Subject: Motion simulator for our training rooms

Hello,

We run driver and basic flight training, and build our own equipment. We need a single-seat motion simulator rig that tilts the trainee in pitch and roll while they work the pedals. We plan 20 a year.

The trainee weighs up to 100 kg. From the boarding position we want 32° of nose-up pitch, and 15° of roll each way, both at up to 45°/s. It runs six hours a day in a dry room. Trainees step in with their full weight, 1,000 N on one foot, and brake with up to 500 N. Nobody may be able to climb out while it moves, yet trainees must open it themselves. An emergency stop must be within reach of both trainee and instructor, and the rig must hold its position when power fails.

Each place is 2.4 m long and 1.5 m wide, with 2.2 m of headroom. The rig must stay inside that while it moves and while people board. The rooms are upstairs, so keep it under 150 kg without the trainee.

It has to take our standard parts. The seat has four M8 side threads, 484 mm apart across and 200 mm apart lengthwise. The four-point harness uses 7/16-20 UNF bolts. The pedal unit has four M6 threads on 200 by 190 mm. Our control cabinet supplies 48 V at 35 A, 24 V at 2 A and 5 V at 1 A; the motors may total 800 W.

We are a small metal fabrication shop. Moulds and casting patterns are out of the question at this volume, and our deburring drum takes parts up to 300 mm. Edges that hands meet must not cut. Our technicians service the rigs on site with hand tools.

Regards,
Training equipment manager

## Design

**Where the trainee should turn**

The load that matters most is the trainee's own weight, tipped off centre. A joint on a post under the seat is the obvious layout. It would sit at least 0.38 m below the trainee's centre of mass. With the 32° of pitch split evenly, it must hold 981 N × 0.38 m × sin 16° = 103 N·m for the trainee alone.

I put the seat in a steel bowl instead, so that both axes pass through the bowl's centre, 715 mm above the floor. The trainee's centre of mass is 125 mm above that point and 40 mm ahead of it. The worst pitch moment is then 981 × 0.040 = 39 N·m.

The bowl is 800 mm across, spun from 2 mm stainless 304. The seat floor lies 252 mm below the centre, where the bowl's inside radius is 308 mm. The seat brackets reach 298 mm out, so the seat just fits.

**Eight balls and a base around them**

The bowl rolls on ball transfer units. The cockpit is about 60 kg, so with the trainee the balls carry 160 × 9.81 = 1,570 N, and a hold-down strap adds up to 450 N. They touch the bowl 42° from its lowest point, and eight of them share 2,020 / (8 × cos 42°) = 340 N each. With both drives pulling down at their peaks one ball can see about 1.1 kN, against a rating of 2.5 kN. Three balls would hold the steady load too, but contact pressure grows with the cube root of the load. It is already about 1,600 MPa with eight 30 mm balls and would be 1.4 times that with three.

The legs slope at 45°, almost in line with the ball force, so they are pushed end-on and hardly bent. Eight balls never touch by themselves, so each stands on a shim picked in 0.1 mm steps.

Legs and ties are aluminium profile, sawn and screwed. About 26 kg of the base is profile. The same sections in steel would add 50 kg and take the rig past 150 kg.

**Two curved racks, and no yaw**

Friction wheels on the bowl would be simpler. At peak pitch torque they must pass 635 / 0.4 = 1,590 N. With a friction coefficient of 0.3 that needs 5.3 kN of pressing force, more than three times the weight that keeps the bowl on its balls.

Each axis therefore has a curved rack, concentric with the bowl and pinned to its rim. The pitch carrier is fixed to the base and its rack takes the front rim pin, which is also the roll axis. The roll rack takes the left pin, seen from the front, and its carrier swivels on a 25 mm steel pin aimed at the bowl's centre. This linkage leaves exactly pitch and roll, so yaw needs no restraint of its own.

The racks are 7075 aluminium, 20 mm wide, module 4, hobbed as part of a 255-tooth wheel and hard-anodised. They slide in acetal liners between two 6 mm plates. The weakest place is under the teeth that run into the U-bend behind the eye. At peak, 1,510 N acts 75 mm from a section 16 mm deep, which gives 113 N·m / 853 mm³ = 133 MPa. The brake's full torque would make it 180 MPa.

**Torque and speed on each axis**

Both axes use a 400 W, 48 V servo motor, a 20:1 planetary gearbox and a 13-tooth hardened C45 pinion. The whole ratio is 20 × 255/13 = 392.

- **Speed:** 3,000 rpm / 392 is 46°/s.
- **Pitch:** 1.27 N·m × 392 × 0.8 gives a little under 400 N·m rated, and 635 N·m peak. The need is about 170 N·m with a trainee and no balancing help, an estimate still to be tested.
- **Roll:** the roll axis slopes 38° when parked, so cos 38° of the torque arrives, 310 N·m. The need is about 46 N·m, also an estimate, plus nearly 100 N·m from the hold-down strap.
- **Gearbox:** peak output is 2.03 × 20 = 41 N·m, and it is rated for 44.
- **Brake:** 2.2 N·m × 392 = 860 N·m at the rack.

**Keeping the bowl down**

The empty cockpit is nose-heavy. A rubber strap from the floor cross to the rear rim pulls 450 N when parked, at a radius of 0.404 m, or 182 N·m. About 145 N·m of that acts nose-up. The strap sits to one side, so it also loads the roll drive with nearly 100 N·m. It presses the bowl onto its balls, but both drives pushing up at their peaks, 2 × 1,510 N, would still lift it, so the controller never lets them peak together. Near the parked pose the pitch rack also pushes forward, and at its peak it could lift the bowl alone, so the controller limits its torque there. An empty cockpit has only 590 + 450 = 1,040 N on its balls, which one drive at its peak could lift, so it runs at reduced torque. How high these torque limits may lie is to be found in a trial under load.

**Stepping in**

One foot on the front pedal bar is 1,000 N × 1.035 m = 1,035 N·m about the bowl's centre, more than the brake holds. So the parked cockpit lies on two rubber buffers on a beam with its own feet, 270 mm ahead of the base. The buffers together take 1,000 × 1,035 / 806 = 1,280 N, and each is rated for 2 kN. A foot close to one 42 × 3 mm tube gives it 1,000 N × 0.229 m / 3,347 mm³ = 68 MPa at the rest. Welds beside the rest would soften 6063 to about 65 MPa, so the lower tubes are 6082-T6, which keeps over 100 MPa.

A foot on the rear edge of the left foothold pushes the stay that props it with about 1,000 N × 225 / 226 = 1 kN. A gas stay has no rating for that, so this one is solid steel, 12 × 10 mm, and sees 8 MPa.

Over the trainee, two tube hoops form a canopy hinged at the front. It opens 25°, which moves its rear end about 670 mm. Friction gas springs hold it at any angle, and two latches overhead keep it shut until the trainee opens both. The stepped deck is 4 mm 5052 sheet, embossed for grip.

**Rim, sockets and cage**

Loads from cage and drives meet at the rim, so the thin bowl gets an 8 mm steel ring, closed round its own bowl and drilled with it. Four sockets on the ring are bored after welding, so weld distortion does not spoil the fit of the tubes. One screw holds each tube in its socket.

**Making twenty a year**

Plates are laser-cut or punched, frames are sawn profile, tubes are rolled, and pieces with bores or guiding faces are milled or turned. The one large tool is the bowl's spinning mandrel. The centre plate, socket plate, cheeks, stop bracket, latch hooks, lugs, bearing covers, seat brackets and stay are tumbled. The four carrier plates, the fascia and the pedal plate exceed 300 mm, so a router must break their edges by 0.3 mm, which the program does not draw. The folded deck panels and the rest beam are deburred by hand. The bowl's upper edge is filed to break it by 0.3 mm, which the program does not draw either.

**Cables and stopping**

Each motor has a power lead and an encoder lead. Cockpit cables run behind the seat, over the rear rim and down in a slack loop. Everything ends at nine sockets on the rear tie, no two alike in both key and contacts. The stop button sits on the rim by the trainee's right thigh, where the instructor reaches it too. When it is pressed, the amplifiers ramp down in 0.12 s, and only then do the brakes fall in.

A 48 V, 35 A battery with a 24 V converter comes with each rig and goes into the cabinet. When the mains fail it carries the ramp, which takes at most 48 × 32 × 0.12 = 184 J, and then lets the instructor lower the cockpit.

**Assembly and service**

The base goes together as two halves, then the floor cross and the balls are levelled. The drives are built on the bench and hung on dowels. The bowl is lowered in and both racks are pinned. Seat, cage, deck, canopy, rest and strap follow. A ball unit comes out only once the bowl is lifted off.

**Check against the brief**

- **Space:** met. The moving rig sweeps about 2.06 m by 1.30 m, and no part passes 1.95 m in height. The opening canopy reaches 1.90 m.
- **Mass:** met on paper. The budget is 105 kg, and a count of the pieces comes nearer 120 kg. The guards, gate, locks and prop still to come must fit into the 30 kg left.
- **Trainee of 100 kg:** met on balls and drives. The seat floor and its tabs are still to be calculated.
- **Pitch 32°:** met. The limit switch trips at about 33°, beyond the working range.
- **Roll 15° each way:** met from 8° of pitch upward. Missed below that, because the tubes would strike the parking rest. The controller limits roll there; will that do for the training?
- **45°/s:** met by the gearing, to be tested under load.
- **Supply:** met at 48 V. Two motors at 16 A peak draw 32 A, and together they are 800 W. The brakes' draw on the 24 V is to be measured. On the 5 V the attitude board takes 60 mA; the pedal unit's draw is not known yet and must be measured too.
- **Seat, harness, pedal unit:** met, on the given threads: 484 × 200 mm, 7/16-20 UNF and 200 × 190 mm.
- **1,000 N step:** missed at the left foothold, otherwise to be tested. The buffers hold, and the lower tubes keep over 100 MPa beside their welds against the 68 MPa they see. The left foothold's stay is strong enough, but the foothold's sheet has yet to prove itself. The stay pushes 27 mm beside the single M6 screw in the angle at its foot. One screw's friction cannot hold those 27 N·m, so the angle needs a second.
- **500 N braking:** met in the tubes. Even a 0.4 m lever gives 30 MPa. The 2.5 mm pedal plate is to be tested.
- **Staying in while it moves:** missed. Harness and latches open by hand at any time, and no switch tells the controller. The cage's open front, top and sides need guards with a gate for boarding. Gate and latches need locks that free only on the rest, and these locks and the buckle need switches that stop the drives.
- **Getting out:** met when parked. After a stop in mid-air the cockpit must be lowered first, which needs power because the brakes have no hand release, since at full pitch a foot on the pedal tray would lift the bowl. The battery lets the instructor lower it when the mains are off. Missed when a drive has failed: the locks then need a hand release outside, and the front needs a prop before anyone steps out.
- **Emergency stop within reach:** met as drawn. The guards must leave the button in reach of both people, which is to be checked.
- **Holding without power:** met, 860 against about 170 N·m in pitch, and 860 × cos 38° = 680 against about 150 N·m in roll. The brakes must not catch a moving cockpit, because their full torque could lift the bowl. The battery therefore carries the ramp.
- **Six hours a day:** to be tested. The balls will burnish tracks into the bare bowl, whose wear and denting have to be worked out first. So has the racks' fatigue, as the 133 MPa leaves out the notches at the tooth roots.
- **Edges:** met on the deck panels, on fascia, pedal plate and carrier plates once routed, on the bowl's filed upper edge, and on the tumbled latch hooks, lugs, bearing covers and seat brackets. Open at the rim ring and seat floor, too large for the drum: their edges must be broken too. Missed at the racks, which run greased and open, so hands must be kept away from them. Each needs a guard, for which room beside the bowl has to be worked out.
- **Service with hand tools:** to be tested. How technicians lift off the 60 kg cockpit to reach a ball unit, with a hoist or in parts, must be settled.
- **No moulds or castings, 20 a year:** met.

One more weak spot is the overrun. The hard stop lies about 2.4° beyond the limit switch, and the ramp from full speed takes 45 × 0.12 / 2 = 2.7°. The stop dowel would touch, so the controller holds each axis to 35°/s over the last 3° before the limit, and the ramp from there takes 35 × 0.12 / 2 = 2.1°. That leaves 0.3°, or 9 ms, for switch and amplifier to react, which has to be measured. Inward, the buffers lie only 0.9° (pitch) and 1.6° (roll) beyond the home switches, so a lower speed must be set there.

**Next**

The model that follows has no cage guards, gate, locks, outside hand release for the locks, lock and buckle switches, prop, rack guards, battery or second screw in the angle at the stay's foot.

1. Before release, draw these and try them under load.
2. Set the roll limit and ask the buyer, also whether the cabinet has room for the battery. Release waits for the answer, as it does for every limit and test named above.

design.py (build123d, millimetres) builds the pieces and their assembly, and ends with product, the parts list, where each made piece names the folder of its shop programs. Its other words: bodies: what moves as one, the first standing still; joins: how the copies of a body hold; joints: a tree, each at 0 in the pose drawn; stops: copies that meet at the end of a range; loops: pins that close a linkage; couples: gears, screws, belts and cables; springs: their two ends; cables: drawn only; order: each copy with the way it comes from, and how far; show: about six seconds of the product at work; carries: the load of its use; yearly: how many are made in a year; spec: the ratings, loads, sizes and flows of such a product; drives: what moves each axis; tools: tool points with their payload. Part 1 of 4:

FILE: design.py
"""Two-axis bowl motion simulator: a seat in a steel hemisphere on eight ball units, tilted by two curved racks."""

from functools import cache
from math import acos, atan, atan2, cos, degrees, hypot, pi, radians, sin, sqrt, tan

from build123d import *


def sind(angle):
    return sin(radians(angle))


def cosd(angle):
    return cos(radians(angle))


def tand(angle):
    return tan(radians(angle))


def polar(radius, angle):
    return radius * cosd(angle), radius * sind(angle)


# ---------------------------------------------------------------- sizes
PITCH = {3: 0.5, 4: 0.7, 5: 0.8, 6: 1, 8: 1.25, 10: 1.5, 12: 1.75}  # ISO metric coarse
CLEAR = {3: 3.4, 4: 4.5, 5: 5.5, 6: 6.6, 8: 9}
TAP_DRILL = {3: 2.5, 4: 3.3, 5: 4.2, 6: 5, 8: 6.8, 10: 8.5, 12: 10.2}
LEAD_IN = 0.5
EDGE_BREAK = 0.3  # on cut edges that a hand meets
DOWEL_PRESS = 0.02  # a dowel is pressed into a hole reamed so much under size, and slides in one of its own size

# Slotted profiles: the 30 series with 8 mm slots
BAR, BAR_CORNER, CORE = 30, 2, TAP_DRILL[8]
SLOT, LIP, SLOT_ROOM, SLOT_DEPTH, SLOT_FLOOR = 8.2, 2.2, 16.5, 9, 8.5
LEG_FLATS, LEG_BORE, LEG_SLOT_DEPTH, LEG_SLOT_FLOOR = 75, 44.2, 11.9, 11
HEAD_SEAT = 15  # an M8 head is sunk to the floor of its slot

# Base
LEGS, LEG_SLOPE, LEG_LENGTH, POST_LENGTH = 8, 45, 425, 84
FOOT_CIRCLE, KNEE_HEIGHT = 580, 108
BAY, MITRE = 360 / LEGS, LEG_SLOPE / 2
FACE_SLOPE = degrees(atan(tand(LEG_SLOPE) / cosd(BAY / 2)))
LINK_THICK, LINK_WIDTH, LINK_ARM, LINK_SCREWS = 15, 43.6, 100, (40, 85)
FOOT_D, FOOT_PAD, FOOT_STEM = 48, 13, 20
LOW_TIE, TOP_TIE, SHORT_TIE, WIDE_TIE = 57, 345, 395, 388  # along the leg from the knee
TOP_BAYS, LEFT_BAY, REAR_BAY = (1, 2, 3, 5, 7), 6, 4
ANCHOR_D, ANCHOR_NECK, ANCHOR_SCREW, BARREL_D, BARREL_ENDS = 6.5, 4, 20, 11, (-6, 13)
ANCHOR_TIP, ANCHOR_DRAW = 1.5, 0.5  # the flat on the set screw's cone, and the draw that is left when the joint is tight
TIE_DOWEL = (6, 16)  # it sets a drive's mount on the middle of its tie
CROSS_LEGS, CROSS_HEIGHT, CROSS_LENGTH = (1, 3, 5, 7), 62, 525
CENTRE_PLATE, CENTRE_THICK, CENTRE_SCREWS = 200, 5, (40, 85)
BALL_D, BALL_BODY, BALL_FLANGE, BALL_SUNK, BALL_SCREW = 30, 45, 55, 1.2, 12  # ball transfer unit, size 30
BALL_SEAT, POST_WASHER = 25, (8.4, 24, 2)
SHIM = 1  # nominal: each is picked in steps of 0.1 until all eight balls touch the bowl
PORT_PLATE, PORT_PITCH, MOTOR_PORT, PORT_DROP, PORT_THICK, PORT_FLAT = (280, 72), 28, 120, 34, 3, 0.6
PORT_KINDS = {  # thread, contacts and angle of the key: no plug fits another's socket
    "Pitch motor port": (20, 6, 0), "Pitch encoder port": (12, 8, 0), "Port": (12, 5, 45), "Board port": (12, 5, 90), "Stop port": (12, 4, 135),
    "Pedal port": (12, 5, 180), "Roll switch port": (12, 4, 225), "Roll encoder port": (12, 8, 270), "Roll motor port": (20, 8, 90),
}

# Parking rest: the lower tubes lie on its two buffers while the rider climbs in and out
REST_LEGS, REST_RAIL, REST_RAIL_HEIGHT, REST_POST, REST_BEAM, REST_FOOT_D = (7, 0), 240, 92, 152, 730, 40
BUFFER_D, BUFFER_HEIGHT, BUFFER_STUD = 30, 10, 8

# Hold-down strap
STRAP_LEG, STRAP_R, STRAP_OFFSET, STRAP_WIDTH, STRAP_THICK, STRAP_SLEEVE = 3, 450, 62, 36, 7, (90, 330)
STRAP_PLATE, STRAP_SCREW, STRAP_EDGE = 8, 25, 12
EYE_HEIGHT, EYE_SHANK, LINK_WIRE, LINK_REACH, LINK_SPAN = 17, 25, 5, 50, 64

# Bowl and rim
BOWL_R, SKIRT = 400, 15
BOWL_WALL, BOWL_HOLE = 2, 27  # the hole locates the blank on the mandrel and is plugged
BALL_RUN, BALL_RISE = polar(LEG_LENGTH + SHIM - BALL_SUNK, LEG_SLOPE)
CENTRE_HEIGHT = KNEE_HEIGHT + BALL_RISE + sqrt((BOWL_R + BALL_D / 2) ** 2 - (FOOT_CIRCLE - BALL_RUN) ** 2)
RIM_TILT, RING_THICK, RING_PLAY = 38, 8, 0.6  # each ring is closed round its own bowl, and the two are drilled together
RING_R, BOWL_IN = BOWL_R + RING_PLAY + RING_THICK, BOWL_R - BOWL_WALL
RIM_SCREWS = [BAY * (k + 0.5) for k in range(LEGS)] + [side * angle for angle in (30, 57, 120) for side in (-1, 1)]  # more beside the sockets
RIM_PINS, RIM_EYE = (0, -90, 90), 147
RIM_CLIP, CLIP_EYE, CLIP_BAND, CLIP_OFFSET = 180, 15, 1.5, 16
CAGE = 345  # from the middle to a tube's centre
SOCKET_D, SOCKET_LENGTH, SOCKET_BORE, SOCKET_DEPTH, SOCKET_NOSE = 56, 80, 42.3, 68, 7
SOCKET_Y, SOCKET_SCREW, REAR_LEAN, FRONT_LEAN = 291, 48, 40, 33
TAB_THICK, TAB_SPAN, TAB_NOSE, TAB_HOLE = 20, (258, 308), 292, (301, 296)
PIN_D, PIN_COLLAR, PIN_COLLAR_D, PIN_BORE = 12, 3, 20, 8.1
PIN_PLAY, EYE_FLOAT = 0.04, 1  # each eye floats along its pin, so the balls alone centre the bowl
BUSH_D, BUSH_FLANGE, BUSH_FLANGE_D = 15, 1, 19

# Drives: angles are taken at the bowl's centre, from plumb
MODULE, RACK_TEETH, PINION_TEETH, SHIFT, BACKLASH, GEAR_RATIO = 4, 255, 13, 0.25, 0.15, 20
RACK_R, PINION_R = MODULE * RACK_TEETH / 2, MODULE * PINION_TEETH / 2
RACK_OUT, PINION_TIP = RACK_R + (1 - SHIFT) * MODULE, PINION_R + (1 + SHIFT) * MODULE
RACK_IN, RACK_WIDTH, RACK_TAIL, RACK_BEND = 488, 20, 42.5, 7
EYE_IN, EYE_THICK, EYE_END = RING_R + PIN_COLLAR + EYE_FLOAT + BUSH_FLANGE, 14, 12
GEAR_AT, PITCH_GEAR, ROLL_GEAR = RACK_R + PINION_R, 49, 71
PITCH_PIN, ROLL_PIN, PITCH_RANGE, ROLL_RANGE = 90 - RIM_TILT, 90, (0, 32), 15
ROLL_CLEAR = 8  # the pitch from which the tubes clear the parking rest at full roll
ARM_IN, ARM_OUT, ARM_END, PLATE, LINER, GUIDE_PLAY = 480, 570, 4.2, 6, 20, 0.2
FLARE, FLARE_START, FLARE_RUN_OUT = 4, 0.7, 2  # the teeth enter each liner on a ramp
LINER_START, LINER_SPAN, LINER_BOLT, BOLT_R, BOLT_HOLE = 8.5, 25, 9, 545, 6.2
HEAD_AT, HEAD_R, HEAD_IN, HEAD_SPAN, PINION_ROOM = (540, 3.5), 52, 462, 7.5, 66
HEAD_BOLTS = [(545, -5.2), (548, 5.2), (578, 2.8)]
HEAD_SPACER_D, HEAD_DOWEL, HEAD_DOWELS = 10, (6, 50), [(527, -5.8), (527, 5.8)]  # they keep the two plates apart and their bores in line
END_SPAN, END_BOLTS = 4, (500, 550)
# Overrun: a dowel in each rack's tail runs in a groove that ends in the head, a braking distance beyond the limit switch.
# Inward, pitch ends on the parking rest and roll on a buffer across its channel, each just beyond its home switch
STOP_DOWEL, STOP_AT, GROOVE_R, GROOVE_WIDTH, GROOVE_DEPTH, GROOVE_END = (8, 26), -41.3, 496, 10, 16.7, -2.9
ROLL_BUFFER_D, ROLL_BUFFER_AT, HOME_AT, LIMIT_AT, SWITCH_HOLE = 14, 8.2, 10.6, -6.4, 9
PINION_FACE, HUB_D, HUB_END, HUB_SCREW, SHOULDER_D, SHOULDER_END = 19, 30, 19, 14.5, 28, 18
PINION_BEARING = (25, 37, 7, 28.8)  # 6805
SEAT_D = PINION_BEARING[1]  # H7, through: the outer ring floats, and the gearbox alone locates the shaft
COVER_D, COVER_THICK, COVER_SCREW = 56, 3, 23.5
SHAFT_D, KEY, KEY_TOP, PILOT_D, GEAR_CIRCLE, MOTOR_CIRCLE, MOTOR_PILOT = 14, 5, 9, 40, 52, 70, 50  # 60 mm planetary and servo flanges
FLANGE_D, FLANGE_LENGTH, GEAR_RING_D, GEAR_RING_LENGTH, ADAPTER_LENGTH = 62, 15, 52, 45, 30
MOTOR, MOTOR_LENGTH, MOTOR_FLANGE, MOTOR_LEADS = 60, 119, 8, (86, 109)
COLLAR_D, COLLAR_SCREW = 36, (11.5, 5, 77)
GEAR_LENGTH = FLANGE_LENGTH + GEAR_RING_LENGTH + ADAPTER_LENGTH
MOUNT_WIDTH, MOUNT_LENGTH, MOUNT_FOOT, MOUNT_HEIGHT, MOUNT_SCREW = 92, 50, 6, 38, 37
EAR_DOWEL, EAR_SCREWS, EAR_DOWELS = (8, 50), [(-15, 30), (15, 15)], [(-15, 15), (15, 30)]  # the dowels aim a carrier and take its moment
SWIVEL_WIDTH, SWIVEL_EDGES, SWIVEL_THICK, SWIVEL_NOTCH, SWIVEL_FIX = 136, (-27, 28), 10, (76, -12), 50
SWIVEL_LEAN, SWIVEL_R = 5, 420
SWIVEL_ANGLE = 90 - FACE_SLOPE + SWIVEL_LEAN
HOUSING, HOUSING_WIDTH, HOUSING_FOOT, HOUSING_SCREW = (44, 36, 43), 80, 8, (31, 11)
SWIVEL_BUSH, SWIVEL_FLANGE, SWIVEL_PLAY = (25, 28, 15), (35, 1.5), 0.1  # flanged plain bush
SWIVEL_COLLAR, SWIVEL_WASHER = (38, 4), (13, 37, 3)
YOKE_OUT, YOKE_CORNERS, YOKE_RECESS, YOKE_SCREW_R, YOKE_SCREWS, YOKE_DOWELS = 479.5, (-2.5, 2.5, 11.5), 1, 470, (4, 6, 8), (2, 10)
LEAD_D, PLUG_LENGTH, PLUGS = 7, 62, [(-290, -420, 270), (-300, -490, 210), (-465, -190, 385), (-548, -150, 195)]

# Cage: a number is a straight, a pair is a bend and its radius
TUBE_D, CAP_D, CAP = 42, 45, 4
TUBE_WALL, CAP_SQUEEZE, TUBE_PLUG, SLEEVE_D, SLEEVE_HOLE = 3, 0.3, 50, 12, 12.2
PLUG_R, PLUG_SCREW = TUBE_D / 2 - TUBE_WALL - 0.15, SOCKET_SCREW - SOCKET_LENGTH + SOCKET_DEPTH
LOWER_R, LOWER_SWEEP, LOWER_END = 585, 103, 90
REAR_PATH = [70, (121, 540), 35]
HOOP_PATH = [35, (95, 545), (31.5, 1750), 40]
LOWER_PATH = [70, (LOWER_SWEEP, LOWER_R), LOWER_END]
TOP_BAR, TOP_WALL, TOP_CORNER, TOP_SET, FRONT_BAR_D, FRONT_WALL, FRONT_SET = 30, 4, 1, 17, 38, 2, 22
HINGE_REACH, HINGE_PIN, TONGUE, TONGUE_D, HINGE_COLLAR, HINGE_PLUG, HINGE_END = 25, 10, 16, 28, 4, 30, 12
FORK_WIDTH, FORK_LENGTH, FORK_SLOT, FORK_FLOOR = 32, 28, 16.8, 22
LUG_THICK, LUG_WIDTH, LUG_LENGTH, LUG_RISE = 12, 24, 32, 30
LUG_X = CAGE - TUBE_D / 2 - LUG_THICK
HOOP_LUG, FRONT_LUG, STAY_LUG, CLAMP_LUG = 23.5, 24, -52.5, 35
CANOPY_OPEN, STRUT_D, STRUT_BODY, STRUT_ROD, STRUT_EYE, STRUT_EYE_D, STRUT_PIN = 25, 22, 318, 10, 10, 18, 10
STRUT_THREAD, STRUT_REACH, STAY_WIDTH = 11, 330, 12
LATCH_X, LATCH_DROP, LATCH_OPEN, LATCH_THICK, GRIP_DROP, GRIP_D, GRIP_SPAN = 205, 34, 20, 5, 28, 20, (33, 133)
LATCH_SCREW, KEEPER_X, KEEPER_THICK, KEEPER_PLAY, KEEPER_RAMP = (19, 8), 236, 6, 0.8, (16, -9)
FASCIA, FASCIA_SCREW = (644, 55, 3), 220

# Deck: the frame's slope rises away from the seat, the others toward it
FRAME_SLOPE, DECK_SLOPE, RAIL_X, SADDLE, SADDLE_D = 15, 25, 150, 2, 22
BEARER_AT = -13  # the bar under the ramp clears the front legs at full dive and full roll
FRAME_LENGTH = 2 * LOWER_R * sind(FRAME_SLOPE)
CROSSBAR = 2 * (CAGE - TUBE_D / 2 - SADDLE)
ANGLE_THICK, ANGLE_LEGS, ANGLE_WIDTH, ANGLE_HOLES, ANGLE_BORE = 3, (36, 42), 26, (22, 28), 8.2
SHEET, SHEET_BEND, PEDAL_SHEET = 4, 5, 2.5  # the deck bears a rider on any of its steps
PANEL_HEEL, PANEL_INSET = 78, 28
DECK_EDGE, SEAMS = 311, (-63, 71)
LEFT_PANEL = (-DECK_EDGE, SEAMS[0] - SHEET / 2), [(60, 45), (125, 90), (100, 0), (18, 45)]  # edges; lengths and slopes of the steps
CENTRE_PANEL = (SEAMS[0] + SHEET / 2, SEAMS[1] - SHEET / 2), [(80, 60), (85, 90), (40, 45), (85, 65)]
RIGHT_PANEL = (SEAMS[1] + SHEET / 2, DECK_EDGE), [(56, 70), (62, 0), (115, 55), (196, RIM_TILT)]
RIM_GAP, STAY_FOOT, DECK_SPACER_D = 7, 26, 14
TREAD, TREAD_HIGH, TREAD_PITCH, TREAD_MARGIN, TREAD_EDGE = (25, SHEET), 1.4, 24, 21, 16.5  # embossed
PEDAL_PLATE, PEDAL_PLATE_SCREWS, PEDAL_SCREWS = (310, 380), (28, 272), (100, (50, 240))
PEDAL_LEAD, PEDAL_OUTLET, OUTLET_HOLE, LEAD_CLIP = 4, (150, 0), 20, 4.5
DECK_CLIPS = [(CENTRE_PANEL, 1, 60, 0), (RIGHT_PANEL, 2, 24, 82), (RIGHT_PANEL, 4, 55, 76)]  # panel, flat and place
PEDALS_X, PEDAL_PIVOT, PEDAL_TRAVEL, PEDAL_ARM = (-100, 13, 107), (105, 25), 12, 18
PISTON_AT, PISTON_SLOPE, PISTON_D, PISTON_LENGTH = (58, 108), 48, 32, 62
BACK_COVER, COVER_SEAM = (262, 232), 1.5  # where the pedal unit's back cover starts, and its width

# Seat: y and z of the middle, y and z of the edge, half width, half width of the flat, thickness
SEAT_ROWS = [
    (-299, 558, -302, 577, 232, 190, 24), (-286, 562, -290, 600, 244, 195, 34), (-246, 564, -252, 638, 252, 198, 36),
    (-156, 562, -166, 674, 258, 192, 36), (-46, 554, -71, 696, 249, 172, 36), (64, 550, -1, 716, 237, 155, 36),
    (149, 577, 39, 740, 229, 145, 36), (189, 662, 72, 777, 226, 140, 32), (212, 772, 102, 834, 226, 135, 28),
    (232, 882, 129, 907, 226, 130, 26), (247, 962, 150, 977, 229, 130, 26), (258, 1017, 152, 1027, 252, 130, 26),
    (271, 1077, 144, 1087, 279, 132, 26), (283, 1132, 156, 1140, 285, 132, 26), (292, 1175, 186, 1182, 268, 130, 26),
    (298, 1202, 224, 1207, 230, 125, 26), (302, 1226, 254, 1229, 188, 110, 26), (308, 1256, 276, 1259, 153, 90, 28),
    (316, 1300, 292, 1303, 117, 65, 30), (322, 1337, 305, 1339, 86, 45, 30), (326, 1361, 315, 1362, 53, 26, 24),
    (330, 1372, 325, 1373, 20, 8, 12),
]
CUSHION = [(184, 542), (184, 567), (4, 584), (-136, 624), (-241, 660), (-308, 632), (-308, 542)]
CUSHION_PLAN, CUSHION_CORNER = [(203, -312), (203, -116), (150, 114)], 45
CUSHION_SEAM, SEAM_R = (-66, 605), 4
BELT_X, BELT, WEBBING, BELT_SLOT = 95, 48, 2, [(67, 1124), (122, 1124), (122, 1186), (102, 1232), (67, 1246)]
PATCH = [(194, 1214), (235, 1195), (266, 1164), (277, 1117), (268, 1067), (244, 1024), (221, 982), (170, 1004), (133, 1044), (150, 1132)]
SHOULDER_RUN = [(80, 600), (160, 640), (180, 712), (224, 892), (263, 1104), (281, 1130), (318, 1130), (319, 1104), (276, 922), (248, 712), (236, 632)]
LAP_Y, LAP_BELT, LAP_SLOT, LAP_HEIGHT, LAP_ADJUSTER = 52, 72, (88, 24), 600, 134
SEAT_BOLT_X, SEAT_BOLT_Y, SEAT_BOLT_Z = 242, (-148, LAP_Y), 557
FLOOR_R, FLOOR_DROP = 294, 252
FLOOR_THICK, FLOOR_NOTCH, FLOOR_CLIPS = 4, (44, 16), [(40, -120), (-262, -10)]
FLOOR_Z = CENTRE_HEIGHT - FLOOR_DROP
FLOOR_TABS, FLOOR_SCREW_R, FLOOR_TAB, FLOOR_TAB_SLOPE = (72, 108, -108, -72), 282, (36, 32), 52
FLOOR_TAB_WIDTH, FLOOR_TAB_THICK = 50, 4
BRACKET_THICK, BRACKET_FOOT, BRACKET_LENGTH, BRACKET_TOP, BRACKET_SCREW = 4, 44, 240, 16, (14, 90)
BELT_THREAD, BELT_PITCH, BELT_BOLT, BELT_HOLE, BELT_HEX, BELT_WASHER = 11.1, 1.27, 25, 11.5, 16, (13, 24, 2.5)  # 7/16-20 UNF
BELT_PLATE, BELT_EYE, BELT_BAR, BELT_SEWN, LAP_ANCHOR_Z = 3, 15, 7, 60, 495
LAP_FOLD, SHOULDER_FOLD = ((32, 11, 22), [45, -45], BELT_PLATE, BELT_PLATE), ((38, 30), [90], BELT_PLATE, BELT_PLATE)
LAP_RUN = [(185, 632), (150, LAP_HEIGHT)]
GUSSET, LAP_TAIL = (80, 28), [(116, 44), (62, 8)]  # the shoulder straps widen into the lap belt, whose spare length hangs forward in a loop
RIDER = (0, -40, 840)  # a seated rider's centre of mass

# Emergency stop: on the rim beside the rider's right thigh, where a helper reaches it too
STOP_BOX, STOP_WALL, STOP_PLACE, STOP_SCREW, STOP_GLAND, STOP_BRACKET = (64, 64, 54), 3, (-425, -152), 24, 26, 4
BUTTON_HOLE, CONTACT_BLOCK = 22.5, (30, 30, 28)  # 22 mm push button

# Sensor box: under the seat
BOX, BOX_WALL, BOX_PLACE, BOX_EAR, BOX_SCREW = (100, 130, 48), 2.4, (145, 135), (16, 18, 6), (38, -73)
BOARD, BOARD_HOLES, BOARD_Y, BOARD_BOSS = (60, 50, 1.6), (52, 42), 28, 10
CABLE_HEADER, HEADER_PITCH, HEADER_HEIGHT = (-15, -19), 2.5, 7  # JST XH, first pin

# ---------------------------------------------------------------- helpers
LOW, HIGH = (Align.CENTER, Align.CENTER, Align.MIN), (Align.CENTER, Align.CENTER, Align.MAX)
FLIP, SIDES = Rot(180, 0, 0), (-1, 1)


def facing(at, normal, x_dir=None):
    """A place whose z axis is the normal."""
    return Location(Plane(origin=at, z_dir=normal, x_dir=x_dir))


def point(place, *at):
    return (place * Pos(*at)).position


def way(place, *direction):
    return point(place, *direction) - place.position


def corners(x, y):
    return [(i * x, j * y) for i in SIDES for j in SIDES]


def hole(at, along, d, depth, **more):
    """A drilled hole, from its mouth inward."""
    return dict(at=tuple(Vector(at)), along=tuple(Vector(along)), d=d, depth=depth, **more)


def tapped(at, along, thread, depth):
    return hole(at, along, TAP_DRILL[thread], depth + 3 * PITCH[thread], tap=thread, tap_depth=depth)


def drill(holes):
    """Cuts holes, with their threads, countersinks and drill points, from the piece being built."""
    for h in holes:
        r = h.get("ream", h["d"]) / 2
        with Locations(facing(h["at"], h["along"])):
            Cylinder(r, h["depth"], align=LOW, mode=Mode.SUBTRACT)
            if "tap" in h:
                Cylinder(h["tap"] / 2, h["tap_depth"], align=LOW, mode=Mode.SUBTRACT)
            if "countersink" in h:
                Cone(h["countersink"] / 2, r / 2, h["countersink"] / 2 - r / 2, align=LOW, mode=Mode.SUBTRACT)
            if h.get("blind"):
                with Locations((0, 0, h["depth"])):
                    Cone(r, 0, 0.6 * r, align=LOW, mode=Mode.SUBTRACT)


def blind(at, along, thread, depth):
    return dict(tapped(at, along, thread, depth), blind=True)


def reamed(at, along, d, depth, pressed=False):
    """A dowel's hole."""
    return hole(at, along, d - 0.2, depth, ream=d - DOWEL_PRESS * pressed)


def under(seats, depth):
    """The clearance holes under the seats of M8 heads."""
    return [dict(seat, d=CLEAR[8], depth=depth) for seat in seats]


def lead_in(at, along, d):
    """Chamfers the mouth of a bore in the piece being built."""
    with Locations(facing(at, along)):
        Cone(d / 2 + LEAD_IN, d / 2, LEAD_IN, align=LOW, mode=Mode.SUBTRACT)


def turned(outline):
    """The half section of a round piece, from (radius, z) corners."""
    with BuildSketch(Plane.XZ) as section:
        Polygon(*outline, align=None)
    return section.sketch


def sector(inner, outer, start, end):
    with BuildSketch() as band:
        with BuildLine():
            CenterArc((0, 0), inner, start, end - start)
            CenterArc((0, 0), outer, start, end - start)
            Line(polar(inner, start), polar(outer, start))
            Line(polar(inner, end), polar(outer, end))
        make_face()
    return band.sketch


def flats(legs, turns, thick, radius):
    """Start and length of each flat of a folded strip. Legs run from corner to corner on its underside; a positive turn folds up."""
    backs = [0, *((radius + thick * (turn > 0)) * tand(abs(turn) / 2) for turn in turns), 0]
    found, corner = [], Location()
    for k, (leg, turn) in enumerate(zip(legs, [*turns, 0])):
        found.append((corner * Pos(backs[k], 0, 0), leg - backs[k] - backs[k + 1]))
        corner = corner * Pos(leg, 0, 0) * Rot(0, -turn, 0)
    return found


def folded(legs, turns, thick, radius):
    """The edge view of a folded strip."""
    runs = flats(legs, turns, thick, radius)
    with BuildSketch(Plane.XZ) as section:
        with BuildLine():
            ends = []
            for z in (0, thick):
                lines = [Line(*((p.X, p.Z) for p in (point(start, 0, 0, z), point(start, length, 0, z)))) for start, length in runs]
                for before, after in zip(lines, lines[1:]):
                    TangentArc(before @ 1, after @ 0, tangent=before % 1)
                ends.append((lines[0] @ 0, lines[-1] @ 1))
            for under, over in zip(*ends):
                Line(under, over)
        make_face()
    return section.sketch


def ribbon(run, thick, radius, plane):
    """The edge view of a strap that follows the corners of its run."""
    with BuildSketch(plane) as section:
        with BuildLine():
            FilletPolyline(*run, radius=radius)
            offset(amount=thick / 2, side=Side.BOTH, kind=Kind.ARC)
        make_face()
    return section.sketch


def walk(path):
    """Where a bent tube ends, seen from its start."""
    place = Location()
    for move in path:
        place *= Pos(0, move[1]) * Rot(0, 0, move[0]) * Pos(0, -move[1]) if isinstance(move, tuple) else Pos(move, 0)
    return place


# ---------------------------------------------------------------- frames
CENTRE = Pos(0, 0, CENTRE_HEIGHT)
RIM = CENTRE * Rot(RIM_TILT, 0, 0)
KNEES = [Rot(0, 0, BAY * (k + 0.5)) * Pos(0, -FOOT_CIRCLE, KNEE_HEIGHT) for k in range(LEGS)]
LEG_FRAMES = [knee * Rot(-LEG_SLOPE, 0, 0) for knee in KNEES]
LEG_SIDE = way(Rot(-FACE_SLOPE, 0, 0), *polar(1, BAY / 2), 0)  # the normal of a leg's side, seen from a tie


def tie_end(along):
    """Where a tie meets the slot of the leg at its right."""
    return point(LEG_FRAMES[0], -LEG_FLATS / 2, 0, along)


def tie_frame(bay, along):
    end = tie_end(along)
    return Rot(0, 0, BAY * bay) * Pos(0, end.Y, end.Z) * Rot(FACE_SLOPE, 0, 0)


def tie_cores(along):
    return (-BAR / 2, BAR / 2) if along == WIDE_TIE else (0,)


def core_end(along, y):
    return tie_end(along).X - y * LEG_SIDE.Y / LEG_SIDE.X


def on_rim(angle, radius):
    """A place on the rim, facing outward; angles start at the front."""
    return RIM * Rot(0, 0, angle) * facing((0, -radius, 0), (0, -1, 0), (1, 0, 0))


PITCH_CARRIER = CENTRE * facing((0, 0, 0), (-1, 0, 0), (0, 0, -1))
ROLL_CARRIER = CENTRE * facing((0, 0, 0), (0, 1, 0), (0, 0, -1))
PITCH_MOUNT = tie_frame(0, WIDE_TIE) * Pos(0, 0, BAR / 2)
SWIVEL_PLATE = tie_frame(LEFT_BAY, WIDE_TIE) * Pos(0, 0, BAR / 2)
YOKE_AT = ROLL_CARRIER * Rot(0, 0, SWIVEL_ANGLE)
SWIVEL = YOKE_AT * facing((SWIVEL_R, 0, 0), (1, 0, 0), (0, 1, 0))  # the housing's inner end; z points away from the bowl's centre
SWIVEL_MIDDLE = point(SWIVEL_PLATE.inverse() * SWIVEL, 0, 0, HOUSING[1] / 2)
HOUSING_Y = SWIVEL_MIDDLE.Y - (SWIVEL_MIDDLE.Z - SWIVEL_THICK) * tand(SWIVEL_LEAN)
HOUSING_AT = SWIVEL_PLATE * Pos(0, HOUSING_Y, SWIVEL_THICK)
SWIVEL_END = SWIVEL_FLANGE[1] + SWIVEL_PLAY
YOKE_SEAT = SWIVEL_R + HOUSING[1] + SWIVEL_END + SWIVEL_COLLAR[1]


def socket_frame(side, y, heading):
    """The closed end of a socket: z along the tube, x toward the viewer and up."""
    across = (0, -abs(heading[2]), abs(heading[1]))
    return facing(point(RIM, side * CAGE, y, 0), heading, across) * Pos(0, 0, -SOCKET_LENGTH / 2)


REAR_HEADING, LOWER_HEADING = (0, sind(REAR_LEAN), cosd(REAR_LEAN)), (0, -sind(FRONT_LEAN), -cosd(FRONT_LEAN))
REAR_START = facing(point(socket_frame(0, SOCKET_Y, REAR_HEADING), 0, 0, SOCKET_LENGTH - SOCKET_DEPTH), (1, 0, 0), REAR_HEADING)
LOWER_START = facing(point(socket_frame(0, -SOCKET_Y, LOWER_HEADING), 0, 0, SOCKET_LENGTH - SOCKET_DEPTH), (-1, 0, 0), LOWER_HEADING)
REAR_END, LOWER_TIP = REAR_START * walk(REAR_PATH), LOWER_START * walk(LOWER_PATH)
HOOP_START = REAR_END * Pos(2 * CAP, 0, 0)
HINGE = HOOP_START * walk([*HOOP_PATH, HINGE_REACH])
LOWER_CENTRE = point(LOWER_START, LOWER_PATH[0], LOWER_R, 0)
TOP = REAR_END * facing((-TOP_SET, 0, 0), (0, -1, 0), (0, 0, 1))
TOP_PITCH = 2 * (TOP_SET + CAP)


def on_lower(angle):
    """A place on the lower tubes' arc, forward from its lowest point; z toward the arc's centre."""
    return Pos(LOWER_CENTRE) * Rot(-angle, 0, 0) * Pos(0, 0, -LOWER_R)


FORK_ANGLE = degrees(atan2(LOWER_CENTRE.Y - HINGE.position.Y, LOWER_CENTRE.Z - HINGE.position.Z))
FORK_SAG = (FORK_LENGTH / 2) ** 2 / (2 * (LOWER_R - TUBE_D / 2))
FORK_AT = on_lower(FORK_ANGLE) * Pos(0, 0, FORK_SAG)
FORK_HEIGHT = (HINGE.position - FORK_AT.position).length
FRAME = on_lower(0) * Rot(-FRAME_SLOPE, 0, 0)
BEARER = Pos(on_lower(BEARER_AT).position) * Rot(DECK_SLOPE, 0, 0)
TUBE_BOLTS = (BEARER_AT, 2 * FRAME_SLOPE)
PEDAL_BASE = FRAME * facing((0, 0, BAR / 2 + PEDAL_SHEET), (0, 0, 1), (0, -1, 0))
STRUT_TOP = HOOP_START * walk([*HOOP_PATH[:2], (HOOP_LUG, HOOP_PATH[2][1])])
STRUT_FOOT = LOWER_TIP * Pos(FRONT_LUG - LOWER_END, LUG_RISE) * Rot(0, 0, -90)
STRUT_SHORT = ((HINGE * Rot(0, 0, CANOPY_OPEN) * HINGE.inverse() * STRUT_TOP).position - STRUT_FOOT.position).length
STRUT_SHOULDER = STRUT_EYE + 0.2
STRUT_X = LUG_X - STRUT_SHOULDER / 2
FLOOR = Pos(0, 0, FLOOR_Z)
BOX_AT = FLOOR * Pos(*BOX_PLACE, 0) * Rot(0, 0, 90)
STOP_BOX_AT = RIM * Pos(*STOP_PLACE, SKIRT)
FLOOR_BARS = [KNEES[k] * facing((0, (LEG_FLATS + CROSS_LENGTH) / 2, CROSS_HEIGHT - KNEE_HEIGHT), (0, 0, 1), (0, 1, 0)) for k in CROSS_LEGS]
BAR_INNER = FOOT_CIRCLE - (LEG_FLATS + CROSS_LENGTH) / 2
STRAP_FOOT = FLOOR_BARS[CROSS_LEGS.index(STRAP_LEG)] * Pos(BAR_INNER - STRAP_R, 0, BAR / 2)
EYE_SEATS = [STRAP_FOOT * Pos(0, STRAP_OFFSET, STRAP_PLATE), on_rim(RIM_EYE, RING_R)]
STRAP_EYES = [point(seat, 0, 0, EYE_HEIGHT) - CENTRE.position for seat in EYE_SEATS]
STRAP_AT = facing(CENTRE.position, STRAP_EYES[0].cross(STRAP_EYES[1]), STRAP_EYES[0])  # the plane of both eyes and the bowl's centre
BELT_FACE = SEAT_BOLT_X + BRACKET_THICK
LAP_PLATES = [facing((side * BELT_FACE, LAP_Y, LAP_ANCHOR_Z - BELT_EYE), (side, 0, 0), (0, 0, 1)) for side in SIDES]
SHOULDER_PLATES = [FLOOR * Pos(side * BELT_X, SHOULDER_RUN[-1][0] + BELT_PLATE / 2 - SHOULDER_FOLD[0][0], 0) * Rot(0, 0, 90) for side in SIDES]


# ---------------------------------------------------------------- standard parts
@cache
def make_screw(kind, d, length):
    """ISO 4762 cap, ISO 7380 button or ISO 10642 countersunk screw."""
    r, key = d / 2, {3: 2.5, 4: 3, 5: 4, 6: 5, 8: 6, 12: 10}[d] * (1 if kind == "cap" else 0.8)
    shank = [(0, -length), (r - 0.5, -length), (r, 0.5 - length)]
    if kind == "cap":
        head = {3: 5.5, 4: 7, 5: 8.5, 6: 10, 8: 13, 12: 18}[d] / 2
        top, outline = d, [(r, 0), (head, 0), (head, 0.9 * d), (0.9 * head, d), (0, d)]
    elif kind == "button":
        head = {4: 7.6, 6: 10.5, 8: 14}[d] / 2
        top, outline = 0.55 * d, [(r, 0), (head, 0), (head, 0.08 * d), (0.9 * head, 0.22 * d), (0.68 * head, 0.42 * d), (0.4 * head, 0.55 * d), (0, 0.55 * d)]
    else:
        top, outline = 0, [(r, -0.62 * d), (1.12 * d, 0), (0, 0)]
    with BuildPart() as screw:
        revolve(turned(shank + outline), Axis.Z)
        with BuildSketch(Plane.XY.offset(top)):
            RegularPolygon(key / 2, 6, major_radius=False)
        extrude(amount=-0.4 * d, mode=Mode.SUBTRACT)
    return screw.part


@cache
def make_set_screw(d, length, tip=None):
    """ISO 4026 with a flat point, or ISO 4027 with a cone that ends in the tip's diameter."""
    flat = (tip or 0.76 * d) / 2
    with BuildPart() as screw:
        revolve(turned([(0, -length), (flat, -length), (d / 2, d / 2 - flat - length), (d / 2, 0), (0, 0)]), Axis.Z)
        with BuildSketch():
            RegularPolygon(d / 4, 6, major_radius=False)
        extrude(amount=-0.4 * length, mode=Mode.SUBTRACT)
    return screw.part


def make_belt_bolt():
    with BuildPart() as bolt:
        Cylinder(BELT_THREAD / 2, BELT_BOLT, align=HIGH)
        with BuildSketch():
            RegularPolygon(BELT_HEX / 2, 6, major_radius=False)
        extrude(amount=7)
    return bolt.part


@cache
def make_dowel(d, length):
    with BuildPart() as dowel:
        Cylinder(d / 2, length, align=LOW)
        chamfer(dowel.edges().filter_by(GeomType.CIRCLE), 0.1 * d)
    return dowel.part


@cache
def make_nut(d, across, height, insert=0):
    with BuildPart() as nut:
        with BuildSketch():
            RegularPolygon(across / 2, 6, major_radius=False)
        extrude(amount=height)
        if insert:
            with Locations((0, 0, height)):
                Cone(0.47 * across, 0.4 * across, insert, align=LOW)
        Hole(d / 2)
    return nut.part


@cache
def make_washer(bore, outside, thick):
    with BuildPart() as washer:
        Cylinder(outside / 2, thick, align=LOW)
        Hole(bore / 2)
    return washer.part


def make_inner_ring(bearing):
    return make_washer(bearing[0], bearing[3], bearing[2])


def make_outer_ring(bearing):
    return make_washer(bearing[3] + 0.6, bearing[1], bearing[2])


def make_e_clip():
    with BuildPart() as clip:
        Cylinder(8, 1, align=LOW)
        Hole(4)
        with Locations((8, 0, 0)):
            Box(16, 7, 2, mode=Mode.SUBTRACT)
    return clip.part


def make_clinch_nut():
    with BuildPart() as nut:
        revolve(turned([(3, -0.9), (4.35, -0.9), (4.35, 0), (5.5, 0), (5.5, 4), (3, 4)]), Axis.Z)
    return nut.part


@cache
def make_slot_nut():
    """M6 nut for an 8 mm slot; its origin is on the profile's face, x along the slot."""
    half = [(3.9, -0.7), (3.9, -LIP), (7.5, -LIP), (7.5, -4.8), (4, -8.3)]
    with BuildPart() as nut:
        with BuildSketch(Plane.YZ):
            Polygon(*half, *((-y, z) for y, z in reversed(half)), align=None)
        extrude(amount=8, both=True)
        Hole(3)
    return nut.part


def make_anchor(mitre):
    """A connector's anchor: its head lies in a slot, and a set screw's cone bears on the far flank of its neck and draws it in."""
    r, neck, flank = ANCHOR_D / 2, ANCHOR_NECK / 2, ANCHOR_SCREW + ANCHOR_TIP / 2 - ANCHOR_DRAW
    groove = [(r, flank - ANCHOR_TIP - r + neck), (neck, flank - ANCHOR_TIP), (neck, flank), (r, flank + r - neck)]
    lean = Rot(0, mitre, 0)
    with BuildPart() as anchor:
        revolve(turned([(0, -3.6), (r, -3.6), *groove, (r, 29), (r - 1, 30), (0, 30)]).moved(lean), Axis((0, 0, 0), way(lean, 0, 0, 1)))
        with Locations((0, 0, -LIP)):
            Cylinder(7, 3, align=HIGH)
            Cylinder(SLOT / 2 - 0.1, LIP - 0.4, align=LOW)
    return anchor.part


def make_anchor_barrel():
    """The connector's cross piece, which carries the set screw; the anchor passes through it along x."""
    with BuildPart() as barrel:
        with Locations((0, 0, BARREL_ENDS[0])):
            Cylinder(BARREL_D / 2 - 0.025, BARREL_ENDS[1] - BARREL_ENDS[0], align=LOW)
        Cylinder(ANCHOR_D / 2 + 0.05, BARREL_D, rotation=(0, 90, 0), mode=Mode.SUBTRACT)
        Cylinder(3, BARREL_ENDS[1], align=LOW, mode=Mode.SUBTRACT)
    return barrel.part


def make_foot(d, stem):
    top = KNEE_HEIGHT - POST_LENGTH + FOOT_STEM
    with BuildPart() as foot:
        revolve(turned([(0, 0), (d / 2, 0), (d / 2, 6), (d / 2 - 8, FOOT_PAD), (stem / 2, FOOT_PAD), (stem / 2, top), (0, top)]), Axis.Z)
    return foot.part


def make_rest_buffer():
    with BuildPart() as buffer:
        Cylinder(BUFFER_D / 2, BUFFER_HEIGHT, align=LOW)
        Cylinder(3, BUFFER_STUD, align=HIGH)
    return buffer.part


def make_ball_housing():
    body, flange = BALL_BODY / 2 - 0.04, BALL_FLANGE / 2
    with BuildPart() as housing:
        revolve(turned([(1.5, -23), (body - 2, -23), (body, -21), (body, 0), (flange, 0), (flange, 3.5), (flange - 2, 5), (17, 7), (1.5, 7)]), Axis.Z)
        with Locations((0, 0, -BALL_SUNK)):
            Sphere(BALL_D / 2 + 0.1, mode=Mode.SUBTRACT)
    return housing.part


def make_ball():
    with BuildPart() as ball:
        Sphere(BALL_D / 2)
    return ball.part


def make_eye_bolt():
    with BuildPart() as bolt:
        Cylinder(3, EYE_SHANK, align=HIGH)
        Cone(8.5, 5, 6, align=LOW)
        with Locations((0, 0, EYE_HEIGHT)):
            Torus(11.5, 3, rotation=(90, 0, 0))
    return bolt.part


def make_strap_link():
    """A delta link; the eye that it hangs in is at the origin, and its bar lies across x."""
    with BuildPart() as link:
        with BuildLine() as wire:
            FilletPolyline((LINK_REACH, 0), (LINK_REACH, LINK_SPAN / 2), (-0.45, 0), (LINK_REACH, -LINK_SPAN / 2), (LINK_REACH, -1), radius=7)
            Line((LINK_REACH, -1), (LINK_REACH, 0))
        with BuildSketch(Plane.XZ):
            with Locations((LINK_REACH, 0)):
                Circle(LINK_WIRE / 2)
        sweep(path=wire.wire())
    return link.part


STRAP_WRAP = BOWL_R + STRAP_THICK / 2 + 0.5
STRAP_TIPS = [point(STRAP_AT.inverse() * CENTRE, *eye) for eye in STRAP_EYES]
STRAP_TOUCHES = [Vector(polar(STRAP_WRAP, degrees(atan2(tip.Y, tip.X) - side * acos(STRAP_WRAP / tip.length)))) for tip, side in zip(STRAP_TIPS, SIDES)]
STRAP_LINKS = [facing(tip, (touch - tip).cross(Vector(0, 0, 1)), touch - tip) for tip, touch in zip(STRAP_TIPS, STRAP_TOUCHES)]
STRAP_BARS = [point(link, LINK_REACH, 0, 0) for link in STRAP_LINKS]


def make_strap():
    """The rubber hold-down strap in its sleeve, as it is stretched from link to link round the bowl."""
    with BuildPart() as strap:
        with BuildSketch():
            with BuildLine():
                lower = Line(STRAP_BARS[0], STRAP_TOUCHES[0])
                TangentArc(*STRAP_TOUCHES, tangent=lower % 1)
                Line(STRAP_TOUCHES[1], STRAP_BARS[1])
                offset(amount=STRAP_THICK / 2, side=Side.BOTH, kind=Kind.ARC)
            make_face()
            with Locations(*STRAP_BARS):
                Circle(LINK_WIRE / 2 + STRAP_THICK / 2 + 1)
                Circle(LINK_WIRE / 2 + 0.05, mode=Mode.SUBTRACT)
        extrude(amount=STRAP_WIDTH / 2, both=True)
        with Locations(STRAP_LINKS[0] * Pos(sum(STRAP_SLEEVE) / 2, 0, 0)):
            Box(STRAP_SLEEVE[1] - STRAP_SLEEVE[0], STRAP_WIDTH + 4, STRAP_THICK + 4)
    return strap.part


def make_shoulder_screw():
    """Shoulder 10, thread M8."""
    r, top = STRUT_PIN / 2 - 0.02, STRUT_SHOULDER
    with BuildPart() as screw:
        revolve(turned([(0, -STRUT_THREAD), (4, -STRUT_THREAD), (4, 0), (r, 0), (r, top), (8, top), (8, top + 6), (7, top + 7), (0, top + 7)]), Axis.Z)
        with BuildSketch(Plane.XY.offset(top + 7)):
            RegularPolygon(2.5, 6, major_radius=False)
        extrude(amount=-4, mode=Mode.SUBTRACT)
    return screw.part


def make_saddle():
    with BuildPart() as saddle:
        Cylinder(SADDLE_D / 2, SADDLE + 4, align=HIGH)
        with Locations((0, 0, -SADDLE - TUBE_D / 2 - 0.3)):
            Cylinder(TUBE_D / 2 + 0.3, 2 * SADDLE_D, rotation=(0, 90, 0), mode=Mode.SUBTRACT)
        Hole(SLEEVE_HOLE / 2)
    return saddle.part


def make_cap():
    plug = TUBE_D / 2 - TUBE_WALL + CAP_SQUEEZE
    with BuildPart() as cap:
        revolve(turned([(0, 0), (plug - 2.5, 0), (plug - 2.5, -14), (plug - 1, -14), (plug, -12), (plug, 0), (CAP_D / 2, 0), (CAP_D / 2, CAP), (0, CAP)]), Axis.Z)
        fillet(cap.edges().group_by(Axis.Z)[-1], 2)
    return cap.part


def make_clamp_lever():
    with BuildPart() as lever:
        revolve(turned([(0, -14), (4, -14), (4, 0), (9, 0), (9, 34), (11, 36), (11, 56), (8, 60), (0, 60)]), Axis.Z)
        with BuildSketch(Plane.XZ):
            Polygon((0, 42), (80, 68), (80, 76), (0, 57), align=None)
        extrude(amount=6, both=True)
    return lever.part


def make_plug():
    """A motor lead's round plug in its coupling."""
    half = [(LEAD_D / 2, 0), (4.5, 0), (6, 10), (9.5, 14), (9.5, 24), (10.5, 24)]
    with BuildPart() as plug:
        revolve(turned([*((r, -z) for r, z in half), *((r, z - PLUG_LENGTH) for r, z in reversed(half))]), Axis.Z)
    return plug.part


def make_port(d, contacts, key):
    """A panel socket; a flat on its thread keeps it from turning."""
    r, mouth = d / 2, d / 2 - 1.8
    with BuildPart() as port:
        revolve(turned([(0, -14), (r, -14), (r, 0), (r + 3, 0), (r + 3, 3), (r, 3), (r, 13), (mouth, 13), (mouth, 5), (0, 5)]), Axis.Z)
        with Locations((0, PORT_FLAT - r, 0)):
            Box(d, 2, 14, align=(Align.CENTER, Align.MAX, Align.MAX), mode=Mode.SUBTRACT)
        with BuildSketch(Plane.XY.offset(5)):
            with PolarLocations(mouth, 1, key):
                Rectangle(2, 1.5)
            with PolarLocations(0.55 * mouth, contacts):
                Circle(d / 24)
        extrude(amount=7)
    return port.part


def make_gland():
    with BuildPart() as gland:
        revolve(turned([(0, -8), (6, -8), (6, 5.5), (8.3, 5.5), (8.3, 17), (6, 22), (0, 22)]), Axis.Z)
        with BuildSketch():
            RegularPolygon(7.5, 6, major_radius=False)
        extrude(amount=3.5)
        Hole(3.25)
    return gland.part


def make_rim_clip():
    """Its eye lies along y."""
    with BuildPart() as clip:
        with Locations((CLIP_OFFSET / 2 - 3, 0, 0)):
            Box(CLIP_OFFSET + 8, 12, CLIP_BAND, align=LOW)
        Hole(CLEAR[6] / 2)
        with Locations(Pos(CLIP_OFFSET, 0, CLIP_EYE / 2 + CLIP_BAND + 0.2) * Rot(90, 0, 0)):
            Cylinder(CLIP_EYE / 2 + CLIP_BAND, 12)
            Hole(CLIP_EYE / 2)
    return clip.part


def make_cable_clip():
    """Its eye lies along x."""
    with BuildPart() as clip:
        Box(16, 16, CLIP_BAND, align=LOW)
        with Locations(Pos(0, 0, LEAD_CLIP) * Rot(0, 90, 0)):
            Cylinder(LEAD_CLIP - 1, 8)
            Hole(PEDAL_LEAD / 2 + 0.2)
    return clip.part


def make_home_switch():
    with BuildPart() as switch:
        revolve(turned([(0, 0), (4, 0), (4, 30), (2.5, 34), (0, 34)]), Axis.Z)
    return switch.part


def make_stop_button():
    with BuildPart() as button:
        revolve(turned([(0, -STOP_WALL), (11, -STOP_WALL), (11, 0), (14.5, 0), (14.5, 10), (9, 12), (9, 18), (20, 20), (20, 27), (12, 32), (0, 33)]), Axis.Z)
    return button.part


STOP_SCREWS = [(side * STOP_SCREW, side * STOP_SCREW) for side in SIDES]
BUTTON_AT, STOP_OUTLET = Pos(0, 0, STOP_BOX[2]), facing((STOP_BOX[0] / 2, 0, STOP_GLAND), (1, 0, 0), (0, 1, 0))


def make_stop_box():
    with BuildPart() as box:
        with BuildSketch():
            RectangleRounded(*STOP_BOX[:2], 6)
        extrude(amount=STOP_BOX[2])
        fillet(box.edges().group_by(Axis.Z)[-1], 4)
        with BuildSketch(Plane.XY.offset(STOP_WALL)):
            RectangleRounded(*(size - 2 * STOP_WALL for size in STOP_BOX[:2]), 3)
            with Locations(*corners(STOP_SCREW + 1, STOP_SCREW + 1)):
                Circle(7, mode=Mode.SUBTRACT)
        extrude(amount=STOP_BOX[2] - 2 * STOP_WALL, mode=Mode.SUBTRACT)
        with Locations(STOP_OUTLET):
            Cylinder(9, 8, align=HIGH)
            Hole(6, 8)
        with Locations(BUTTON_AT):
            Hole(BUTTON_HOLE / 2, STOP_WALL)
        with Locations(*STOP_SCREWS):
            Cylinder(2, 10, align=LOW, mode=Mode.SUBTRACT)
    return box.part


def make_contact_block():
    with BuildPart() as block:
        Box(*CONTACT_BLOCK, align=HIGH)
    return block.part


# ---------------------------------------------------------------- base
def slot_cut(depth, floor):
    """A T-slot that opens toward +x, from x = 0 inward."""
    half = [(1, SLOT / 2), (-LIP, SLOT / 2), (-LIP, SLOT_ROOM / 2), ((SLOT_ROOM - floor) / 2 - depth, SLOT_ROOM / 2), (-depth, floor / 2)]
    with BuildSketch() as slot:
        Polygon(*half, *((x, -y) for x, y in reversed(half)), align=None)
    return slot.sketch


@cache
def leg_section():
    with BuildSketch() as section:
        RegularPolygon(LEG_FLATS / 2, 8, major_radius=False, rotation=22.5)
        fillet(section.vertices(), BAR_CORNER)
        RegularPolygon(LEG_BORE / 2, 8, major_radius=False, rotation=22.5, mode=Mode.SUBTRACT)
        with PolarLocations(LEG_FLATS / 2, 8):
            add(slot_cut(LEG_SLOT_DEPTH, LEG_SLOT_FLOOR), mode=Mode.SUBTRACT)
    return section.sketch


@cache
def bar_section(cores=(0,)):
    height = BAR * len(cores)
    slots = [Pos(side * BAR / 2, y) * Rot(0, 0, 90 - 90 * side) for y in cores for side in SIDES]
    slots += [Pos(0, side * height / 2) * Rot(0, 0, 90 * side) for side in SIDES]
    with BuildSketch() as section:
        RectangleRounded(BAR, height, BAR_CORNER)
        with Locations(*slots):
            add(slot_cut(SLOT_DEPTH, SLOT_FLOOR), mode=Mode.SUBTRACT)
        with Locations(*((0, y) for y in cores)):
            Circle(CORE / 2, mode=Mode.SUBTRACT)
        if len(cores) > 1:
            Polygon((-12, -3.5), (-4, -9), (4, -9), (12, -3.5), (12, 3.5), (4, 9), (-4, 9), (-12, 3.5), align=None, mode=Mode.SUBTRACT)
    return section.sketch


def along_x(section):
    """A section that stands across x, its first axis along y."""
    return section.moved(Location(Plane.YZ))


LEG_WALL = (LEG_FLATS - LEG_BORE) / 2
LEG_SEATS = [hole((0, LEG_FLATS / 2, z), (0, -1, 0), HEAD_SEAT, LEG_SLOT_DEPTH) for z in LINK_SCREWS]
LEG_HOLES = under(LEG_SEATS, LEG_WALL + 4) + [tapped((0, LEG_FLATS / 2 - LEG_SLOT_DEPTH, LEG_LENGTH - BALL_SCREW), (0, -1, 0), 3, 6)]
LEG_HOLES += [hole((0, 0, LEG_LENGTH), (0, 0, -1), BALL_BODY - 0.2, BALL_SEAT, ream=BALL_BODY, blind=True)]
POST_SEATS = [hole((0, -LEG_FLATS / 2, CROSS_HEIGHT - KNEE_HEIGHT), (0, 1, 0), HEAD_SEAT, LEG_SLOT_DEPTH)]

POST_HOLES = under(POST_SEATS, LEG_FLATS + 1)


def make_leg():
    with BuildPart() as leg:
        extrude(leg_section().moved(Pos(0, 0, LEG_LENGTH)), -LEG_LENGTH - LEG_FLATS / 2)
        split(bisect_by=Plane.XY.rotated((MITRE, 0, 0)), keep=Keep.TOP)
        drill(LEG_SEATS + LEG_HOLES)
    return leg.part


def make_post():
    with BuildPart() as post:
        extrude(leg_section().moved(Pos(0, 0, -POST_LENGTH)), POST_LENGTH + LEG_FLATS / 2)
        split(bisect_by=Plane.XY.rotated((-MITRE, 0, 0)), keep=Keep.BOTTOM)
        drill(POST_SEATS + POST_HOLES)
    return post.part


LINK_IN, LINK_OUT, LINK_LEAN = LEG_BORE / 2, LEG_BORE / 2 - LINK_WIDTH, Rot(0, 0, -LEG_SLOPE)
LINK_HOLES = [blind(point(LINK_LEAN, LINK_IN, y, LINK_THICK / 2), way(LINK_LEAN, -1, 0, 0), 8, 16) for y in LINK_SCREWS]
LINK_HOLES += [blind((0, -POST_LENGTH, LINK_THICK / 2), (0, 1, 0), 10, FOOT_STEM + 3)]
LINK_HOLES += [hole((LINK_IN, CROSS_HEIGHT - KNEE_HEIGHT, LINK_THICK / 2), (-1, 0, 0), CLEAR[8], LINK_WIDTH + 1)]


def link_outline():
    tips = [point(LINK_LEAN, x, LINK_ARM, 0) for x in (LINK_IN, LINK_OUT)]
    with BuildSketch() as outline:
        Polygon((LINK_IN, -POST_LENGTH), (LINK_IN, -LINK_IN * tand(MITRE)), *tips, (LINK_OUT, -LINK_OUT * tand(MITRE)), (LINK_OUT, -POST_LENGTH), align=None)
        fillet(outline.vertices().filter_by(lambda v: abs(v.Y) > LINK_WIDTH / 2), 3)
    return outline.sketch


def make_knee_link():
    with BuildPart() as link:
        extrude(link_outline(), LINK_THICK)
        drill(LINK_HOLES)
    return link.part


def make_ball_shim():
    with BuildPart() as shim:
        Cylinder(BALL_FLANGE / 2, SHIM, align=LOW)
        Hole(BALL_BODY / 2 + 0.25)
    return shim.part


def barrel_hole(x, y=0):
    return hole((x, y, -BAR / 2), (0, 0, 1), BARREL_D, BAR - SLOT_DEPTH + 2)


def tie_holes(along):
    found = [barrel_hole(side * (core_end(along, y) - ANCHOR_SCREW), y) for side in SIDES for y in tie_cores(along)]
    return found + [reamed((0, 0, BAR / 2), (0, 0, -1), TIE_DOWEL[0], 10)] * (along == WIDE_TIE)


def tie_section(along):
    return bar_section(tie_cores(along)).rotate(Axis.Z, 90)


def make_tie(along):
    """A tie between two legs, mitred both ways to their sides."""
    half = tie_end(along).X
    with BuildPart() as tie:
        extrude(along_x(tie_section(along)), half + BAR, both=True)
        for side in SIDES:
            split(bisect_by=Plane(origin=(side * half, 0, 0), z_dir=(side * LEG_SIDE.X, LEG_SIDE.Y, LEG_SIDE.Z)), keep=Keep.BOTTOM)
        drill(tie_holes(along))
    return tie.part


def make_low_tie():
    return make_tie(LOW_TIE)


def make_top_tie():
    return make_tie(TOP_TIE)


def make_short_tie():
    return make_tie(SHORT_TIE)


def make_wide_tie():
    return make_tie(WIDE_TIE)


def core_threads(length, sides=SIDES):
    return [tapped((side * length / 2, 0, 0), (-side, 0, 0), 8, 24) for side in sides]


def make_bar(length, holes):
    with BuildPart() as bar:
        extrude(along_x(bar_section()), length / 2, both=True)
        drill(holes)
    return bar.part


FLOOR_BAR_HOLES = core_threads(CROSS_LENGTH, (-1,))


def make_floor_bar():
    return make_bar(CROSS_LENGTH, FLOOR_BAR_HOLES)


REST_RAIL_HOLES = [barrel_hole(side * (REST_RAIL / 2 - ANCHOR_SCREW)) for side in SIDES]
REST_POST_HOLES = [barrel_hole(REST_POST / 2 - ANCHOR_SCREW), *core_threads(REST_POST, (-1,))]


def make_rest_rail():
    return make_bar(REST_RAIL, REST_RAIL_HOLES)


def make_rest_post():
    return make_bar(REST_POST, REST_POST_HOLES)


def make_rest_beam():
    """Both ends lie open, so their edges are broken."""
    with BuildPart() as beam:
        add(make_bar(REST_BEAM, []))
        chamfer([edge for end in beam.faces().filter_by(Plane.YZ) for edge in end.outer_wire().edges()], EDGE_BREAK)
    return beam.part


STRAP_SCREWS = [(side * STRAP_SCREW, 0) for side in SIDES]


def make_strap_plate():
    """It sets the strap's eye out beside the leg."""
    half, top = STRAP_SCREW + STRAP_EDGE, STRAP_OFFSET + STRAP_EDGE
    with BuildPart() as plate:
        with BuildSketch() as outline:
            Polygon((-half, -BAR / 2), (half, -BAR / 2), (half, BAR / 2), (STRAP_EDGE, top), (-STRAP_EDGE, top), (-half, BAR / 2), align=None)
            fillet(outline.vertices(), 6)
        extrude(amount=STRAP_PLATE)
        with Locations(*STRAP_SCREWS, (0, STRAP_OFFSET)):
            Hole(CLEAR[6] / 2)
    return plate.part


def make_centre_plate():
    with BuildPart() as plate:
        with BuildSketch():
            RectangleRounded(CENTRE_PLATE, CENTRE_PLATE, 5)
            for radius in CENTRE_SCREWS:
                with PolarLocations(radius, len(CROSS_LEGS)):
                    Circle(CLEAR[6] / 2, mode=Mode.SUBTRACT)
        extrude(amount=CENTRE_THICK)
    return plate.part


PORTS = {name: (x, -PORT_DROP) for name, x in zip(PORT_KINDS, (-MOTOR_PORT, *(k * PORT_PITCH for k in range(-3, 4)), MOTOR_PORT))}
PORT_SCREWS = [(side * 2.5 * PORT_PITCH, 0) for side in SIDES]


def port_hole(d):
    with BuildSketch() as outline:
        Circle(d / 2)
        with Locations((0, PORT_FLAT - d / 2)):
            Rectangle(d, d, align=(Align.CENTER, Align.MAX), mode=Mode.SUBTRACT)
    return outline.sketch


def make_socket_plate():
    with BuildPart() as plate:
        with BuildSketch():
            with Locations((0, BAR / 2 - PORT_PLATE[1] / 2)):
                RectangleRounded(*PORT_PLATE, 5)
            with Locations(*PORT_SCREWS):
                Circle(CLEAR[6] / 2, mode=Mode.SUBTRACT)
            for name, (d, _, _) in PORT_KINDS.items():
                with Locations(PORTS[name]):
                    add(port_hole(d + 0.4), mode=Mode.SUBTRACT)
        extrude(amount=PORT_THICK)
    return plate.part
